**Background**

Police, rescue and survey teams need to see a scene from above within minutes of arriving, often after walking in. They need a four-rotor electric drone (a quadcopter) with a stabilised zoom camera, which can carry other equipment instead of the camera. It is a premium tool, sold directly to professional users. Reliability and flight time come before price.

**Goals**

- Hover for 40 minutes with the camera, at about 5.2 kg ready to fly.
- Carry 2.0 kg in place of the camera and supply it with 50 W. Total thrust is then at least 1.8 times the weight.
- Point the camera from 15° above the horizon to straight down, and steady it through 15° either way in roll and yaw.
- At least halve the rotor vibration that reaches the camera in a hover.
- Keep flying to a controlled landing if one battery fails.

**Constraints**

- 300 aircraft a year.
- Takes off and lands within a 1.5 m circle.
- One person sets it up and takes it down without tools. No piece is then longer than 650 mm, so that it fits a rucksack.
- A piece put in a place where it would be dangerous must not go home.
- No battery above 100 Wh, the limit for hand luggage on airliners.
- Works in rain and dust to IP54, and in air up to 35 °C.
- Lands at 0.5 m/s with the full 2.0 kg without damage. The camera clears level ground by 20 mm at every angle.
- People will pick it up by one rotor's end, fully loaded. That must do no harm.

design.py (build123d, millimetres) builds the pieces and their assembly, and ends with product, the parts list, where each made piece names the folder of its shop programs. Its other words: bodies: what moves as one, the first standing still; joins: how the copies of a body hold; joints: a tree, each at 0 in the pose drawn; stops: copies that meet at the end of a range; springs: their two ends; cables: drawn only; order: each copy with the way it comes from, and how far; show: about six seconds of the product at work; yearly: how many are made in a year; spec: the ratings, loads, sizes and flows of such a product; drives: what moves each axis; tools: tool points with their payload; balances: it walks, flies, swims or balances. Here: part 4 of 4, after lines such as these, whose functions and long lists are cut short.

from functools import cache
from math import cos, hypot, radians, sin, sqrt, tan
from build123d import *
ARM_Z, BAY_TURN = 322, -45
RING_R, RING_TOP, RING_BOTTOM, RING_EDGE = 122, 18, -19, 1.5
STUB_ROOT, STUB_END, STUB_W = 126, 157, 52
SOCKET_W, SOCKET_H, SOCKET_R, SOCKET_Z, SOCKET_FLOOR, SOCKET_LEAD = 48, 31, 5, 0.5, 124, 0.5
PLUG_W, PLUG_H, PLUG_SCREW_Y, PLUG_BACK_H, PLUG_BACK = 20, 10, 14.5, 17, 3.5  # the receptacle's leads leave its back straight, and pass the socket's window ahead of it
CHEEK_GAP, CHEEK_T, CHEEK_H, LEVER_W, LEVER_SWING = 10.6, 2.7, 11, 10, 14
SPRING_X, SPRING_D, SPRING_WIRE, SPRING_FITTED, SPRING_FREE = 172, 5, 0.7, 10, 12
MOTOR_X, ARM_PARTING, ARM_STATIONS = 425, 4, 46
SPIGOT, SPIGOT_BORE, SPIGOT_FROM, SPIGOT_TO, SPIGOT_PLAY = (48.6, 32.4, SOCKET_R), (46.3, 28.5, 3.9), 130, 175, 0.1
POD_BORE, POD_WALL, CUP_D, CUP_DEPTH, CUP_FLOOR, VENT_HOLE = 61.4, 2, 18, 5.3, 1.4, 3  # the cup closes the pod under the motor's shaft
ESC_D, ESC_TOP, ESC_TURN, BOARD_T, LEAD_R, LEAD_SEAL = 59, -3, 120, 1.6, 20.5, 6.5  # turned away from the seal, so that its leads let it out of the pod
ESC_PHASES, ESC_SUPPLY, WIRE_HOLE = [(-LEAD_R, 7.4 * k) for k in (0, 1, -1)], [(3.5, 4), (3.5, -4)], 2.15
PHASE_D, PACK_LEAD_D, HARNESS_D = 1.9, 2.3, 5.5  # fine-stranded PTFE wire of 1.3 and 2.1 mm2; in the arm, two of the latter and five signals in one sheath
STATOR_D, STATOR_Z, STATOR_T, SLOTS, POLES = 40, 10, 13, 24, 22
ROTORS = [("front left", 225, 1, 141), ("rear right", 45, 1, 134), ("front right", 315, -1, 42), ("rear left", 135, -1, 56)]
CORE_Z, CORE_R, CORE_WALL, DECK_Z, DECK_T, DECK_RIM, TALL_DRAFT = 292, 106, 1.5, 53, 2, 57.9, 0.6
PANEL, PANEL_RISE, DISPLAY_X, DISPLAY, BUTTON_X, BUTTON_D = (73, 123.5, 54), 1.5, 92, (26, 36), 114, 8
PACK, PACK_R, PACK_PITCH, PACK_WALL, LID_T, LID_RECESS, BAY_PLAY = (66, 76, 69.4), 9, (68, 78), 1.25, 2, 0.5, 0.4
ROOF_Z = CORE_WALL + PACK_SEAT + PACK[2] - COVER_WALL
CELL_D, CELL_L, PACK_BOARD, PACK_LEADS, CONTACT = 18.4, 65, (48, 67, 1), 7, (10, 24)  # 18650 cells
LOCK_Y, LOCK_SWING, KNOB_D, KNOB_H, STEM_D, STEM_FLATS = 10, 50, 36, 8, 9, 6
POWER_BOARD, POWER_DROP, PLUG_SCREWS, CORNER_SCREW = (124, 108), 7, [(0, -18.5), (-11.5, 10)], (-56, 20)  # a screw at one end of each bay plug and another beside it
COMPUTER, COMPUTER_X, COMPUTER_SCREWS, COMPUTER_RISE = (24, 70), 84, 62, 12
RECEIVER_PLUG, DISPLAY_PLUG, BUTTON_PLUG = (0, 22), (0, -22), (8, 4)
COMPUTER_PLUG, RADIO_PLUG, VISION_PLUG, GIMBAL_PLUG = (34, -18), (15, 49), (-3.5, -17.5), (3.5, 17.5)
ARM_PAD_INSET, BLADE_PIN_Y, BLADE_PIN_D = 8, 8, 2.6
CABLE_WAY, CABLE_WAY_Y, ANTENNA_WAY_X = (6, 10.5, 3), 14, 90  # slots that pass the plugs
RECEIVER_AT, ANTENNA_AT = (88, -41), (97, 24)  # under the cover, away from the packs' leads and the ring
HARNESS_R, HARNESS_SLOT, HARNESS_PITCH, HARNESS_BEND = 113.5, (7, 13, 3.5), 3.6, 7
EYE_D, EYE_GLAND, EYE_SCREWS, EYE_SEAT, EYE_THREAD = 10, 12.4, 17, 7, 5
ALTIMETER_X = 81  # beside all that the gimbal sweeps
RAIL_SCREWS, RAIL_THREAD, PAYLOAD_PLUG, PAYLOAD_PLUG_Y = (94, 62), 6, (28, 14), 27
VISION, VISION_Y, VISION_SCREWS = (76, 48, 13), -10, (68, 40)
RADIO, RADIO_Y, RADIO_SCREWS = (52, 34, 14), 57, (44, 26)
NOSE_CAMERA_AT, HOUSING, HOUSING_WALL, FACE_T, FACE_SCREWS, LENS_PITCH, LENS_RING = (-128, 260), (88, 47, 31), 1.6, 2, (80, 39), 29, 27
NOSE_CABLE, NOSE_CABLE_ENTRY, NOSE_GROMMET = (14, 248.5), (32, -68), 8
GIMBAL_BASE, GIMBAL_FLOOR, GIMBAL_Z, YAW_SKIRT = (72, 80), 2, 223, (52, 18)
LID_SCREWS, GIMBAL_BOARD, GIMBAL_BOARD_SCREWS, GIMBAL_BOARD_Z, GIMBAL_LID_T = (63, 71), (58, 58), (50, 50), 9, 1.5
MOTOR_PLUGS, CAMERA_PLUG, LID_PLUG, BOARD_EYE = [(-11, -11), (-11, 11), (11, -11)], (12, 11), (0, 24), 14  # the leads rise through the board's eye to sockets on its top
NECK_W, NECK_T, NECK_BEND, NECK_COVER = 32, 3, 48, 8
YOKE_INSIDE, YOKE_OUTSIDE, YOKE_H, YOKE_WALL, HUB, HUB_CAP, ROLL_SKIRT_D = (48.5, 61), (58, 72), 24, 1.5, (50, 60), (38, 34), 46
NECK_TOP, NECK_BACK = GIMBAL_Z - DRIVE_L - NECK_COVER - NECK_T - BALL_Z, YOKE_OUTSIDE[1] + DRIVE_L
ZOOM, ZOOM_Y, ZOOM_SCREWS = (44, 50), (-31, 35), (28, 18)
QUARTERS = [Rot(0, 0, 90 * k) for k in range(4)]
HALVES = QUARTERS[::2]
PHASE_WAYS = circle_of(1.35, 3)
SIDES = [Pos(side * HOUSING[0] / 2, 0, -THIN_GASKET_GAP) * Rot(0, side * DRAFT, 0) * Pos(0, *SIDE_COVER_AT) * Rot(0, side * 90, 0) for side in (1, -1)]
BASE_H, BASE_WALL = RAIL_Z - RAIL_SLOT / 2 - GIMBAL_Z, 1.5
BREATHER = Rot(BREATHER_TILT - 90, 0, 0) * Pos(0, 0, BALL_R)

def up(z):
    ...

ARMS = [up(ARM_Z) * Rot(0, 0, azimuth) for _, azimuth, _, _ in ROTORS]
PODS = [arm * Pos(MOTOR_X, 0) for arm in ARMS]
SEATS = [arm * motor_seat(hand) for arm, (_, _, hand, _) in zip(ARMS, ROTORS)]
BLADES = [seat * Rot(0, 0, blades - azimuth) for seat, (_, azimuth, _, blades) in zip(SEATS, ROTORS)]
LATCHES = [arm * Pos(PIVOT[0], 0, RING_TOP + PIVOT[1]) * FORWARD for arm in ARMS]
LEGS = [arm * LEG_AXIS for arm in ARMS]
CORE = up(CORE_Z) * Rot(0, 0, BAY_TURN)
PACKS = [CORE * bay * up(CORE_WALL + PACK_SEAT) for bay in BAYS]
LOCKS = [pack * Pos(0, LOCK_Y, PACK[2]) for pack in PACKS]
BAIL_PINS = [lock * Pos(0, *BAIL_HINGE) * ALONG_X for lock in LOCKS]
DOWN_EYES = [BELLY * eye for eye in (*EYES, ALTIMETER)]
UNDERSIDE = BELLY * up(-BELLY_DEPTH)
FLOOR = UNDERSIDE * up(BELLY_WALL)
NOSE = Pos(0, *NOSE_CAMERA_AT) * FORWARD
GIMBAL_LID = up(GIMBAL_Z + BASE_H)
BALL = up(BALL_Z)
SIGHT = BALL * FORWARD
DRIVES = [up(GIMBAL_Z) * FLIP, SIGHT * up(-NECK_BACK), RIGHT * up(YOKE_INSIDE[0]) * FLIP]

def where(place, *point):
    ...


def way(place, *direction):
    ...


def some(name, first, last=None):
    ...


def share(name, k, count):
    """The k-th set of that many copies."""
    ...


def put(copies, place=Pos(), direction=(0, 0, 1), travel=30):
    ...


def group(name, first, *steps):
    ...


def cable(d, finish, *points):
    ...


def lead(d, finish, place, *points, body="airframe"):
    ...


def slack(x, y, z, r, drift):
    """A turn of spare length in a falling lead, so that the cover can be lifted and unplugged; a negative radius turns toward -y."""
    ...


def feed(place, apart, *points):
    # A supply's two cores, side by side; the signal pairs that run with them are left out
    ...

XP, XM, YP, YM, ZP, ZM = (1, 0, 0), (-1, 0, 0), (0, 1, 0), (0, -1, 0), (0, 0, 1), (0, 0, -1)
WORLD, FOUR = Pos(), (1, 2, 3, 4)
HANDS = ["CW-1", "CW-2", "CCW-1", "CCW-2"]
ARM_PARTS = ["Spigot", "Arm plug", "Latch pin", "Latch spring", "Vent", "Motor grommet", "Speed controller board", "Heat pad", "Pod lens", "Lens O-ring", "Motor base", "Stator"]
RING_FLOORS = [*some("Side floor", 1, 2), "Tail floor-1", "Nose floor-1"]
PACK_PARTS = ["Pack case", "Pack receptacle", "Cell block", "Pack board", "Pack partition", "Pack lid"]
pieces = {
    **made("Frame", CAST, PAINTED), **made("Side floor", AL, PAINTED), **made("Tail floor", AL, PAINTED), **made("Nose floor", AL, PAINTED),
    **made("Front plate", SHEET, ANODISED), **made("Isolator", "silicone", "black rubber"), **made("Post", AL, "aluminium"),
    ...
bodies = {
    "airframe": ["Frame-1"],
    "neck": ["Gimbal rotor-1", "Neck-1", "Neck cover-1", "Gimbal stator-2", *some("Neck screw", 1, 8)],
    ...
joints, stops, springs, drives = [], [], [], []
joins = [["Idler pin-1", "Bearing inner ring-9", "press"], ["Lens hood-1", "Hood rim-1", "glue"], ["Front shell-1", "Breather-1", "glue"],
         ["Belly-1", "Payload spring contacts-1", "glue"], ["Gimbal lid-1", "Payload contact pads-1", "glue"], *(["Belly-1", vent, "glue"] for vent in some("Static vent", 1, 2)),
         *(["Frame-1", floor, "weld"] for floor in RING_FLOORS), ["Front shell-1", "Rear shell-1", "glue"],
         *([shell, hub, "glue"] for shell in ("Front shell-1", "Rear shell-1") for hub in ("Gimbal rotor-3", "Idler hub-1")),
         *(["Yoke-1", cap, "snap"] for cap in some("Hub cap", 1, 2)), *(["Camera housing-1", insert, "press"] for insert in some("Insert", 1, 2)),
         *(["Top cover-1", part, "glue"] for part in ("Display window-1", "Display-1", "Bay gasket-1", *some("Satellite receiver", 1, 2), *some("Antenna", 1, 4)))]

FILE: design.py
for k, (name, _, hand, _), seat, arm, latch, lock, pin in zip(FOUR, ROTORS, SEATS, ARMS, LATCHES, LOCKS, BAIL_PINS):
    shell, rotor, limb, pack = f"Arm {HANDS[k - 1]}", f"{name} rotor", f"arm {k}", f"pack {k}"
    bodies[limb] = [shell, *(f"{part}-{k}" for part in ARM_PARTS), *share("Motor screw", k, 4), *share("Lens screw", k, 3), *share("Sealing washer", k, 3),
                    *share("Bearing outer ring", k, 2)]
    bodies[pack] = [*(f"{part}-{k}" for part in PACK_PARTS), f"Vent-{k + 4}"]
    bodies[rotor] = [f"Motor shaft-{k}", f"Motor bell {HANDS[k - 1]}", f"Magnet ring-{k}", f"Wave washer-{k}", f"Shim-{k}", f"E-clip-{k}", f"Propeller {HANDS[k - 1]}", f"Propeller cap {HANDS[k - 1]}",
                     *share("Hub sleeve", k, 2), *share("Propeller screw", k, 2), *share("Bearing inner ring", k, 2)]
    bodies[f"latch {k}"] = [f"Latch lever-{k}"]
    bodies[f"pack lock {k}"] = [f"Lock knob-{k}", f"Knob O-ring-{k}", f"Lock cam-{k}", f"Cam washer-{k}", f"Cam screw-{k}", f"Bail pin-{k}"]
    bodies[f"bail {k}"] = [f"Bail-{k}"]
    joints += [{"name": limb, "type": "slide", "on": "airframe", "moves": limb, "at": where(arm, STUB_END, 0, 0), "axis": way(arm, *XP), "range": [0, STUB_END - SOCKET_FLOOR], "comes_out": True,
                "after": {f"latch {k}": LEVER_SWING}, "holds_by": [f"Latch lever-{k}", f"Catch pin-{k}"]},
               {"name": pack, "type": "slide", "on": "airframe", "moves": pack, "at": where(PACKS[k - 1]), "axis": ZP, "range": [0, PACK[2] + 2], "comes_out": True,
                "after": {f"pack lock {k}": LOCK_SWING}, "holds_by": "hand"},
               {"name": rotor, "type": "hinge", "on": limb, "moves": rotor, "at": where(seat, 0, 0, STATOR_Z), "axis": way(seat, 0, 0, -hand)},
               {"name": f"latch {k}", "type": "hinge", "on": limb, "moves": f"latch {k}", "at": where(latch), "axis": way(latch, *ZM), "range": [0, LEVER_SWING]},
               {"name": f"pack lock {k}", "type": "hinge", "on": pack, "moves": f"pack lock {k}", "at": where(lock), "axis": ZP, "range": [0, LOCK_SWING],
                "holds_by": [f"Knob O-ring-{k}", f"Pack lid-{k}"]},
               {"name": f"bail {k}", "type": "hinge", "on": f"pack lock {k}", "moves": f"bail {k}", "at": where(pin), "axis": way(pin), "range": [0, 90], "holds_by": "hand"}]
    stops += [{"joint": limb, "at": 0, "between": [shell, "Frame-1"]}, {"joint": pack, "at": 0, "between": [f"Pack case-{k}", "Core-1"]},
              {"joint": f"latch {k}", "at": 0, "between": [f"Latch lever-{k}", f"Catch pin-{k}"]}, {"joint": f"latch {k}", "at": LEVER_SWING, "between": [f"Latch lever-{k}", shell]},
              *({"joint": f"pack lock {k}", "at": angle, "between": [f"Lock cam-{k}", f"Pack lid-{k}"]} for angle in (0, LOCK_SWING)),
              *({"joint": f"bail {k}", "at": angle, "between": [f"Bail-{k}", f"Pack lid-{k}"]} for angle in (0, 90))]
    springs += [{"copy": f"Latch spring-{k}", "from": [limb, where(arm, SPRING_X, 0, RING_TOP)], "to": [f"latch {k}", where(arm, SPRING_X, 0, RING_TOP + SPRING_FITTED)]}]
    drives += [{"joint": rotor, "by": [f"Stator-{k}", f"Magnet ring-{k}"], "rated": 0.58, "peak": 1.0, "speed": 25000, "brake": False}]
    joins += [["Frame-1", f"Catch pin-{k}", "press"], [shell, f"Latch pin-{k}", "press"], [shell, f"Spigot-{k}", "glue"], [f"Spigot-{k}", f"Arm plug-{k}", "glue"],
              [f"Leg-{k}", f"Foot-{k}", "glue"], [f"Motor base-{k}", f"Stator-{k}", "glue"], [f"Motor bell {HANDS[k - 1]}", f"Magnet ring-{k}", "glue"], [f"Motor bell {HANDS[k - 1]}", f"Motor shaft-{k}", "press"],
              *([f"Motor base-{k}", ring, "press"] for ring in share("Bearing outer ring", k, 2)), [f"Motor shaft-{k}", f"E-clip-{k}", "snap"],
              [shell, f"Heat pad-{k}", "glue"], [f"Pod lens-{k}", f"Vent-{k}", "glue"], [shell, f"Motor grommet-{k}", "snap"],
              *([f"Propeller {HANDS[k - 1]}", sleeve, "press"] for sleeve in share("Hub sleeve", k, 2)),
              [f"Pack case-{k}", f"Pack lid-{k}", "weld"], [f"Pack case-{k}", f"Pack receptacle-{k}", "glue"], [f"Pack case-{k}", f"Cell block-{k}", "glue"],
              [f"Pack case-{k}", f"Pack partition-{k}", "glue"], [f"Pack case-{k}", f"Vent-{k + 4}", "glue"],
              [f"Cell block-{k}", f"Pack board-{k}", "solder"], [f"Lock knob-{k}", f"Bail pin-{k}", "press"], ["Power board-1", f"Bay plug-{k}", "solder"]]
for k, (name, on, moves, axis, reach) in enumerate((("gimbal yaw", "airframe", "neck", ZP, [-20, 20]), ("gimbal roll", "neck", "yoke", YM, [-20, 20]),
                                                    ("gimbal pitch", "yoke", "ball", XM, [-120, 20])), 1):
    joints += [{"name": name, "type": "hinge", "on": on, "moves": moves, "at": where(DRIVES[k - 1], 0, 0, 8), "axis": axis, "range": reach}]
    drives += [{"joint": name, "by": [f"Gimbal stator-{k}", f"Gimbal rotor-{k}"], "rated": 0.04, "peak": 0.07, "speed": 60, "brake": False}]


def bearing(k):
    return [f"Bearing outer ring-{k}", f"Bearing inner ring-{k}"]


def drive(k):
    return [f"Gimbal stator-{k}", f"Gimbal rotor-{k}"]


def ring_steps(k):
    arm, leg = ARMS[k - 1], LEGS[k - 1]
    return [put(f"Catch pin-{k}", arm, YP, 20), put(f"Arm receptacle-{k}", arm, XP, 55), put(share("Receptacle screw", k, 2), arm, XP, 45),
            group(f"socket {k}", f"Leg socket-{k}", *(put(f"{name}-{k}", leg, XP, 8) for name in ("Detent ball", "Leg leaf spring", "Leaf screw"))),
            put(f"@socket {k}", arm, ZM), put(share("Leg socket screw", k, 2), arm, ZM), put(f"Leg bore screw-{k}", leg, ZM, 35)]


def pack_steps(k):
    return [group(f"lid {k}", f"Lock knob-{k}", put(f"Bail-{k}"), put(f"Bail pin-{k}", BAIL_PINS[k - 1], ZP, 40), put(f"Knob O-ring-{k}", WORLD, ZM),
                  *(put(f"{name}-{k}", WORLD, ZM) for name in ("Pack lid", "Lock cam", "Cam washer", "Cam screw"))),
            group(f"pack {k}", f"Pack case-{k}", put([f"Pack receptacle-{k}", f"Vent-{k + 4}"], travel=75), put(f"Cell block-{k}", travel=75), put(f"Pack board-{k}"),
                  put(f"Pack partition-{k}"), put(f"@lid {k}")),
            put(f"@pack {k}", travel=80)]


def arm_steps(k):
    arm, seat, blades, leg = ARMS[k - 1], SEATS[k - 1], BLADES[k - 1], LEGS[k - 1]
    return [group(f"leg {k}", f"Leg-{k}", put(f"Foot-{k}", leg, ZM)), put(f"@leg {k}", leg, ZM) | {"aside": {f"Detent ball-{k}": [0.8 * v for v in way(leg, *XP)]}},
            group(f"bell {k}", f"Motor bell {HANDS[k - 1]}", put(f"Motor shaft-{k}", seat, ZM), put(f"Magnet ring-{k}", seat, ZM, 35), put(f"Wave washer-{k}", seat, ZM, 35)),
            group(f"motor {k}", f"Motor base-{k}", put(bearing(2 * k - 1), seat, ZM), put(bearing(2 * k), seat), put(f"Stator-{k}", seat), put(f"@bell {k}", seat, ZP, 40),
                  put(f"Shim-{k}", seat, ZM), put(f"E-clip-{k}", blades, XM)),
            group(f"arm {k}", f"Arm {HANDS[k - 1]}", put(f"Spigot-{k}", arm, XM), put(f"Arm plug-{k}", arm, XM), put(f"Motor grommet-{k}", seat), put(f"@motor {k}", seat),
                  put(share("Motor screw", k, 4), seat, ZM, 45), put(f"Heat pad-{k}", arm, ZM), put(f"Speed controller board-{k}", arm, ZM),
                  group(f"lens {k}", f"Pod lens-{k}", put([f"Lens O-ring-{k}", f"Vent-{k}"])), put(f"@lens {k}", arm, ZM),
                  put(share("Sealing washer", k, 3), arm, ZM), put(share("Lens screw", k, 3), arm, ZM),
                  group(f"propeller {k}", f"Propeller {HANDS[k - 1]}", put(share("Hub sleeve", k, 2), seat)), put(f"@propeller {k}", seat),
                  put(f"Propeller cap {HANDS[k - 1]}", seat), put(share("Propeller screw", k, 2), seat)),
            put(f"@arm {k}", arm, XP, 40), put(f"Latch spring-{k}", travel=14), put(f"Latch lever-{k}", travel=14), put(f"Latch pin-{k}", arm, YP, 20)]


order = [
    group("ring", "Frame-1", put(RING_FLOORS, WORLD, ZM)), {"put": ["@ring"]},
    put("Front plate-1", WORLD, YM), put(some("Front plate screw", 1, 4), WORLD, YM), *(step for k in FOUR for step in ring_steps(k)),
    group("core", "Core-1", put(some("Post", 1, 4), WORLD, ZM), put(some("Post screw", 1, 4)), put(some("Isolator", 1, 4), WORLD, ZM, 65)),
    put("@core", travel=70), put(some("Isolator", 5, 8), WORLD, ZM),
    group("belly plate", "Belly plate-1", put(some("Harness grommet", 1, 4)), put("Core gasket-1")), put("@belly plate", WORLD, ZM, 40), put(some("Post screw", 5, 8), WORLD, ZM),
    group("power", "Power board-1", put(some("Bay plug", 1, 4)), put(some("Plug gasket", 1, 4))), put("@power", WORLD, ZM), put(some("Power board screw", 1, 10), WORLD, ZM),
    put(some("Flight computer board", 1, 2), travel=70), put(some("Flight computer screw", 1, 4), travel=70),
    *(step for k in FOUR for step in pack_steps(k)), put("Cover gasket-1"),
    group("cover", "Top cover-1", put("Display window-1"), put("Stop button-1"), put("Button nut-1", WORLD, ZM),
          put(["Display-1", "Bay gasket-1", *some("Satellite receiver", 1, 2), *some("Antenna", 1, 4)], WORLD, ZM)),
    put("@cover"), put(some("Sealing washer", 13, 18)), put(some("Cover screw", 1, 6)),
    group("belly", "Belly-1", put("Belly grommet-1", WORLD, ZM), put(some("Sensor O-ring", 1, 5), travel=40), put([*some("Downward camera", 1, 4), "Laser altimeter-1", *some("Static vent", 1, 2)], travel=40),
          put(some("Sensor screw", 1, 10), travel=40), put(["Vision computer-1", *some("Radio", 1, 2)], travel=40), put(["Payload spring contacts-1", "Contact seal-1"], travel=40),
          put([*some("Vision screw", 1, 4), *some("Radio screw", 1, 8)], WORLD, ZM), put(some("Payload rail", 1, 2), WORLD, ZM), put(some("Rail screw", 1, 4), WORLD, ZM)),
    put("Belly gasket-1", WORLD, ZM), put("@belly", WORLD, ZM), put(some("Sealing washer", 19, 26), WORLD, ZM), put(some("Belly screw", 1, 8), WORLD, ZM),
    put("Camera bracket-1", WORLD, ZM), put(some("Bracket screw", 1, 2), WORLD, ZM),
    group("camera housing", "Camera housing-1", put("Insert-1", WORLD, XP), put("Insert-2", WORLD, XM), put("Camera grommet-1", WORLD, YP),
          *(put(copies, NOSE * side) for k, side in enumerate(SIDES, 1) for copies in (f"Side cover-{k}", share("Side cover screw", k, 2)))),
    put("@camera housing", WORLD, YM, 40), put("Thumb screw-1", WORLD, XP, 10), put("Thumb screw-2", WORLD, XM, 10),
    group("face", "Camera face-1", put("Front camera-1", WORLD, YP), put(some("Module screw", 1, 2), WORLD, YP)),
    put("Face gasket-1", WORLD, YM), put("@face", WORLD, YM), put(some("Face screw", 1, 4), WORLD, YM),
    *(step for k in FOUR for step in arm_steps(k)),
    group("idler", "Idler pin-1", put(bearing(9), WORLD, XP)),
    group("front shell", "Front shell-1", put("Breather-1", SIGHT * BREATHER), *(put(name, SIGHT) for name in ("Barrel O-ring-1", "Lens hood-1", "Hood rim-1", "Bezel-1", some("Bezel screw", 1, 3)))),
    group("ball", "Cradle-1", put(drive(3), WORLD, XP), put(some("Drive screw", 13, 16), WORLD, XM, 10), put("Idler hub-1", WORLD, XM), put(some("Idler hub screw", 1, 2), WORLD, XM),
          put("Zoom camera-1", travel=60), put(some("Cradle screw", 1, 4), WORLD, ZM), put("Trim weight-1", WORLD, YP), put(some("Weight screw", 1, 2), WORLD, YP),
          put("Rear shell-1", WORLD, YP, 60), put(some("Tab screw", 1, 2), WORLD, YP),
          put("@front shell", WORLD, YM, 60), put(some("Shell screw", 1, 4), WORLD, YP, 50)),
    # The finished leads are threaded from the camera upward, one plug at a time, as each part comes; a cord draws them through the neck
    group("head", "Yoke-1", put(drive(2), WORLD, YP), put(some("Drive screw", 9, 12), WORLD, YM), put("@ball", WORLD, YM, 90), put(some("Drive screw", 5, 8), WORLD, XP),
          put("@idler", WORLD, XM), put(some("Idler pin screw", 1, 2), WORLD, XM), put("Hub cap-1", WORLD, XP), put("Hub cap-2", WORLD, XM)),
    group("gimbal", "Gimbal base-1", put(drive(1), WORLD, ZM), put(some("Drive screw", 1, 4), travel=35), put("Neck cover-1", WORLD, ZM), put("Neck-1", WORLD, (0, -1, -1)),
          put(some("Neck screw", 1, 4), WORLD, ZM), put("@head", WORLD, YM, 150), put(some("Neck screw", 5, 8), WORLD, YP), put("Gimbal board-1"), put(some("Gimbal board screw", 1, 4)), put("Lid gasket-1"),
          group("gimbal lid", "Gimbal lid-1", put("Payload contact pads-1", WORLD, ZM)), put("@gimbal lid"), put(some("Gimbal lid screw", 1, 4))),
    put("@gimbal", WORLD, YP, 200), put("Index plunger-1", WORLD, XP, 15), put("Index plunger-2", WORLD, XM, 15),
]

# Rails: each pack gives 28.8 V (20 to 33.6 V) and 20 A through its protection board, bay plug, fuse and diode, all rated for that, to the bus of the power board.
#   A pack wakes and switches on only when it is fully home and its short contact meets ground.
#   Bus, 20 A peak to each arm: 25 A fuse, XT30 plug, harness, receptacle, plug, arm lead and speed controller, which holds the three phase leads to the stator to 22.5 A, or 1.0 N m.
#   CAN, the enable line and a resistor's lead that tells the controller its corner run beside them. The diodes let nothing back, so the rotors coast and are never braked.
#   Under each stub the three leads of the harness hang in open loops, which leave the core free on its isolators.
#   12 V 3 A from the power board: radios and vision computer, 2 A in all with the cameras and altimeter that the computer feeds.
#   12 V 5 A from a second, fused converter, on only while a payload is in: through the payload contacts to the gimbal board, its three motors, encoders and zoom camera, 3.4 A peak.
#   The payload has a CAN bus of its own, with clamps; the power board's processor passes its messages on, so that no fault of a payload reaches the rotors' bus.
#   5 V 3 A from the power board: flight computers, which feed the satellite receivers and display.
#   Video passes from the zoom camera to the vision computer, and from there by one Ethernet pair to each radio.
#   The button on the cover latches down and holds the enable line low, which takes the gate supply from all four speed controllers; turning rotors are stopped by radio, since their tips pass about 20 mm from the button.
POWER_FACE = -POWER_DROP - BOARD_T
UNDER_POWER, ASLANT = CORE_Z + POWER_FACE - FLOOR.position.Z, (1, 0, 1)
HARNESS_Z, PLATE_Z = CORE_Z - ARM_Z + POWER_FACE - 2.6, CORE_Z - ARM_Z
BALL_FLOOR = NECK_TOP + NECK_T + 1.6
NECK_RUN = NECK_BACK + NECK_T + 4


def under(plug):
    """A plug of the power board, as seen from the belly's floor."""
    return *where(Rot(0, 0, BAY_TURN), *plug, 0)[:2], UNDER_POWER


def harness_lead(arm, colour, side, wider, slot, socket):
    """From the receptacle's back, out along the ring's channel and back again in a loop, and down through the grommet to a socket of the power board."""
    bend, middle, y = HARNESS_BEND, SOCKET_Z - 1.5 - HARNESS_BEND, slot * HARNESS_PITCH
    r, root, out = bend + wider, side * PLUG_W / 4, side * (PLUG_W / 4 + bend)
    return lead(PACK_LEAD_D, colour, arm, ((SOCKET_FLOOR - PLUG_BACK, root, middle + r), XM), ((HARNESS_R, out, middle + r), (0, side, 0)), ((HARNESS_R, out + side * r, middle), ZM),
                ((HARNESS_R, out, middle - r), (0, -side, 0)), ((HARNESS_R, y, middle - r - abs(out - y)), ZM), ((HARNESS_R, y, PLATE_Z - 3), ZM), ((HARNESS_R - 12, y, PLATE_Z - 15), XM),
                ((socket[0] + 22, socket[1], PLATE_Z - 15), XM), ((*socket, HARNESS_Z), XM))


def phase_lead(limb, pod, seat, hand, k, colour):
    """From the controller's pad, between the heat rib and a boss, to the seal and the stator."""
    (x, y), (pad_x, pad_y), past = PHASE_WAYS[k], ESC_PHASES[k], 180 + hand * ESC_TURN / 2
    level = 7.5 - 0.3 * pad_y
    return cable(PHASE_D, colour, (limb, pod * Rot(0, 0, ESC_TURN * hand), (pad_x, pad_y * hand, ESC_TOP), ZP), (limb, pod * Rot(0, 0, past), (15, 0, level), (0, -hand, 0.2)),
                 (limb, seat, (x - LEAD_R, y * hand, -POD_WALL - 1), ZP), (limb, seat, (x - LEAD_R, y * hand, 0.5), ZP), (limb, seat, (x - LEAD_R + 2.8, y * hand, STATOR_Z - 2.2), (0.5, 0, 1)))


cables = []
for k, (_, _, hand, _), arm, seat, pod, pack, eye in zip(FOUR, ROTORS, ARMS, SEATS, PODS, PACKS, DOWN_EYES):
    pads, limb = POWER_BOARD[k < 3] / 2 - ARM_PAD_INSET, f"arm {k}"
    cables += [harness_lead(arm, "red rubber", 1, 0, 1, (pads, 2.5)), harness_lead(arm, "black rubber", -1, 0, 0, (pads, -2.5)),
               harness_lead(arm, "grey rubber", -1, PACK_LEAD_D + 0.3, -1, (pads - 10, -7.5)),
               lead(HARNESS_D, "black rubber", arm, ((SPIGOT_FROM + 12, 0, SOCKET_Z), XP), ((230, 0, 3), XP), ((360, -3 * hand, 4), XP), ((MOTOR_X - LEAD_R - 8, -4 * hand, 4), XP),
                    ((MOTOR_X - 6, -hand, ESC_TOP + 2.2), (1, 0.2 * hand, -0.5)), body=limb),
               *(phase_lead(limb, pod, seat, hand, phase, colour) for phase, colour in enumerate(("red rubber", "yellow rubber", "black rubber"))),
               *(lead(d, colour, pack, ((20, side * PACK_LEADS, 58.6), XP), ((29.5, side * 5.5, 49), ZM), ((29.5, side * 2, 32), ZM), ((29.5, side * 2, 15), ZM),
                      ((26.4, side * 2, 8), (-1, 0, -1)), body=f"pack {k}")
                 for d, side, colour in ((PACK_LEAD_D, 1, "red rubber"), (1.6, 0, "grey rubber"), (PACK_LEAD_D, -1, "black rubber")))]
    x, y = (1 if v > 0 else -1 for v in where(eye)[:2])
    cables += [cable(1.5, "grey rubber", ("airframe", eye, (0, 0, EYE_SEAT + 5), ZP), ("airframe", eye, (-8 * x, -9 * y, 21), (-x, -y, 0)),
                     ("airframe", FLOOR, (28.5 * x, VISION_Y + 19 * y, 11), (-x, -0.6 * y, 0)))]
for half in HALVES:
    core, flank, floor = CORE * half, CORE * half * QUARTERS[1], FLOOR * half
    cables += [*feed(core, YP, ((COMPUTER_X, -CABLE_WAY_Y, COMPUTER_RISE), ZM), ((COMPUTER_X, -CABLE_WAY_Y, -1), ZM), ((COMPUTER_X - 10, -CABLE_WAY_Y, -11), XM),
                     ((*COMPUTER_PLUG, POWER_FACE - 2.4), XM)),
               *feed(floor, ASLANT, ((RADIO[0] / 2 - 0.8, 46, 8), XP), ((48, 45, 10), XP), ((62, 28, 10), YM), ((53, 11, 10), XM), ((45, 17, 12), YP), (under(RADIO_PLUG), ZP)),
               lead(2, "grey rubber", core, ((RECEIVER_AT[0], RECEIVER_AT[1] + 5, ROOF_Z - 6), ZM), *slack(COMPUTER_X, -RECEIVER_PLUG[1], 40, -11, -6),
                    ((COMPUTER_X, -RECEIVER_PLUG[1], COMPUTER_RISE + BOARD_T), ZM))]
    cables += [cable(1.2, "black rubber", *(("airframe", flank, *point) for point in (((ANTENNA_AT[0], 8 * side, ROOF_Z - 1), ZM), *slack(ANTENNA_WAY_X + 4, 3 * side - 8, 40, 9 * side, -4),
                                                                                       ((ANTENNA_WAY_X, 2 * side - CABLE_WAY_Y, 3), ZM), ((ANTENNA_WAY_X, 2 * side - CABLE_WAY_Y, -8), ZM))),
                     ("airframe", floor, (58, RADIO_Y + 3 * side - 3, 9), XM), ("airframe", floor, (RADIO[0] / 2, RADIO_Y + 5 * side, 9), XM)) for side in (1, -1)]
cables += [
    lead(2, "grey rubber", CORE, ((DISPLAY_X - 4, 12, ROOF_Z + PANEL_RISE - 4), ZM), *slack(COMPUTER_X, -DISPLAY_PLUG[1], 40, 11, -6), ((COMPUTER_X, -DISPLAY_PLUG[1], COMPUTER_RISE + BOARD_T), ZM)),
    lead(1.2, "red rubber", CORE, ((BUTTON_X, 0, ROOF_Z + PANEL_RISE - 4.2), (-0.5, 0, -1)), ((BUTTON_X - 9, 0, 62), XM), *slack(COMPUTER_X + BUTTON_PLUG[0], 0, 40, -8, -4),
         ((COMPUTER_X - BUTTON_PLUG[0], -BUTTON_PLUG[1], COMPUTER_RISE + BOARD_T), ZM)),
    lead(2, "grey rubber", WORLD, ((NOSE_CABLE[0], NOSE_CAMERA_AT[0] + 17, NOSE_CABLE[1]), YP), ((NOSE_CABLE[0], -94, NOSE_CABLE[1]), YP), ((9, -76, 244), YP), ((19, -66, 242), XP),
         ((*NOSE_CABLE_ENTRY, 254), ZP), ((*NOSE_CABLE_ENTRY, 262), ZP), ((NOSE_CABLE_ENTRY[0], -58, 270.5), YP), ((NOSE_CABLE_ENTRY[0], -46, 270.5), YP), ((27, VISION_Y - 21, 270.5), YP)),
    *feed(FLOOR, YP, ((ALTIMETER_X - 6, 0, 10), XM), ((28.5, -5, 10.5), XM)),
    *feed(FLOOR, ASLANT, ((-15, VISION_Y, VISION[2] - 0.4), ZP), ((-15, -16, 18.2), YM), ((-27, -30, 18.2), XM), ((-39, -18, 18.2), YP), ((-39, 3, 18.2), YP), ((-27, 13, 18.2), XP),
          ((-15, 1, 18.2), YM), (under(VISION_PLUG), ZP)),
    *feed(FLOOR, ASLANT, ((0, PAYLOAD_PLUG_Y, 3.6), ZP), ((-9, 31, 12), XM), ((-26, 34, 12), XM), ((-34, 27, 14), YM), ((-24, 19, 16), XP), ((4, 14, 16.5), XP), (under(GIMBAL_PLUG), ZP)),
    *feed(up(GIMBAL_Z), ASLANT, ((*LID_PLUG, BASE_H - 3.6), ZM), ((-7, 21, 20), XM), ((-20, 19, 20), XM), ((-27, 26, 20), YP), ((-20, 33, 20), XP), ((-8, 28, 20), (1, -0.4, 0)),
          ((*LID_PLUG, GIMBAL_BOARD_Z + BOARD_T), ZM)),
]


def over_the_board(plug, x, y):
    """From a socket on top of the gimbal board, in an arch that lets the plug be lifted out, down through the board's eye."""
    top, run = GIMBAL_BOARD_Z + BOARD_T, Vector(x, y) - Vector(plug)
    return [("airframe", up(GIMBAL_Z), *point) for point in (((*plug, top), ZP), ((*plug, top + 7), ZP), (tuple(Vector(*plug, top + 7 + run.length / 2) + run / 2), tuple(run)),
                                                             ((x, y, top + 7), ZM), ((x, y, 0), ZM))]


def down_the_neck(plug, x):
    return [*over_the_board(plug, x, 0), ("neck", BALL, (x, 0, BALL_FLOOR + 6.5), ZM), ("neck", BALL, (x, 6.5, BALL_FLOOR), YP),
            ("neck", BALL, (x, NECK_BACK - NECK_BEND, BALL_FLOOR + 1), YP), ("neck", BALL, (x, NECK_RUN, NECK_TOP - NECK_BEND), ZM)]


def round_the_yoke(x, z):
    return [("neck", BALL, (x, NECK_RUN, z + 6.5), ZM), ("neck", BALL, (x, NECK_RUN - 6.5, z), YM), ("yoke", BALL, (x, YOKE_OUTSIDE[1], z), YM), ("yoke", BALL, (x + 6.5, 65.5, z), XP),
            ("yoke", BALL, (17, 66, z), XP), ("yoke", BALL, (53.5, 29.5, z), YM)]


cables += [
    cable(1.4, "grey rubber", *over_the_board(MOTOR_PLUGS[0], 0, -6)),
    cable(2, "black rubber", *down_the_neck(CAMERA_PLUG, 0), *round_the_yoke(0, -1), ("yoke", BALL, (55.5, 6.5, -1), YM), ("yoke", BALL, (49, 0, -1), XM), ("ball", BALL, (ZOOM[0] / 2, 0, -1), XM)),
    cable(1.4, "grey rubber", *down_the_neck(MOTOR_PLUGS[2], 1.9), *round_the_yoke(1.9, 1), ("yoke", BALL, (53.5, 11.7, 1), YM), ("yoke", BALL, (YOKE_INSIDE[0], 6.7, 1), XM)),
    cable(1.4, "grey rubber", *down_the_neck(MOTOR_PLUGS[1], -1.9), ("neck", BALL, (-1.9, NECK_RUN, 12.5), ZM), ("neck", BALL, (-1.9, NECK_BACK, 6.2), YM)),
]


def spin(turns):
    return {f"{name} rotor": 360 * turns for name, *_ in ROTORS}


product = {
    "name": "Multi-mission quadcopter with zoom gimbal", "yearly": 300, "balances": True,
    "pieces": pieces, "bodies": bodies, "joins": joins, "joints": joints, "stops": stops, "springs": springs, "drives": drives, "cables": cables, "order": order,
    "tools": [{"on": "Belly-1", "at": where(UNDERSIDE), "payload_kg": 2}],
    "show": [{"move": spin(2), "seconds": 1.2},
             {"move": {**spin(6), "gimbal yaw": 20, "gimbal pitch": -35}, "seconds": 1.2, "steady": True},
             {"move": {**spin(10), "gimbal yaw": -20, "gimbal roll": 15, "gimbal pitch": -60}, "seconds": 1.2, "steady": True},
             {"move": {**spin(14), "gimbal yaw": 0, "gimbal roll": -15, "gimbal pitch": -110}, "seconds": 1.2, "steady": True},
             {"move": {**spin(18), "gimbal roll": 0, "gimbal pitch": 0}, "seconds": 1.4, "steady": True}],
    "spec": {"grams": 6030, "volts": 28.8, "watts": 530, "ip": 54, "run_hours": 0.67,
             "loads": [{"on": "Gimbal lid-1", "newtons": 40, "way": ZM, "at": where(GIMBAL_LID)},
                       *({"on": f"Motor base-{k}", "newtons": 38, "way": ZP, "at": where(seat)} for k, seat in zip(FOUR, SEATS))]},
}
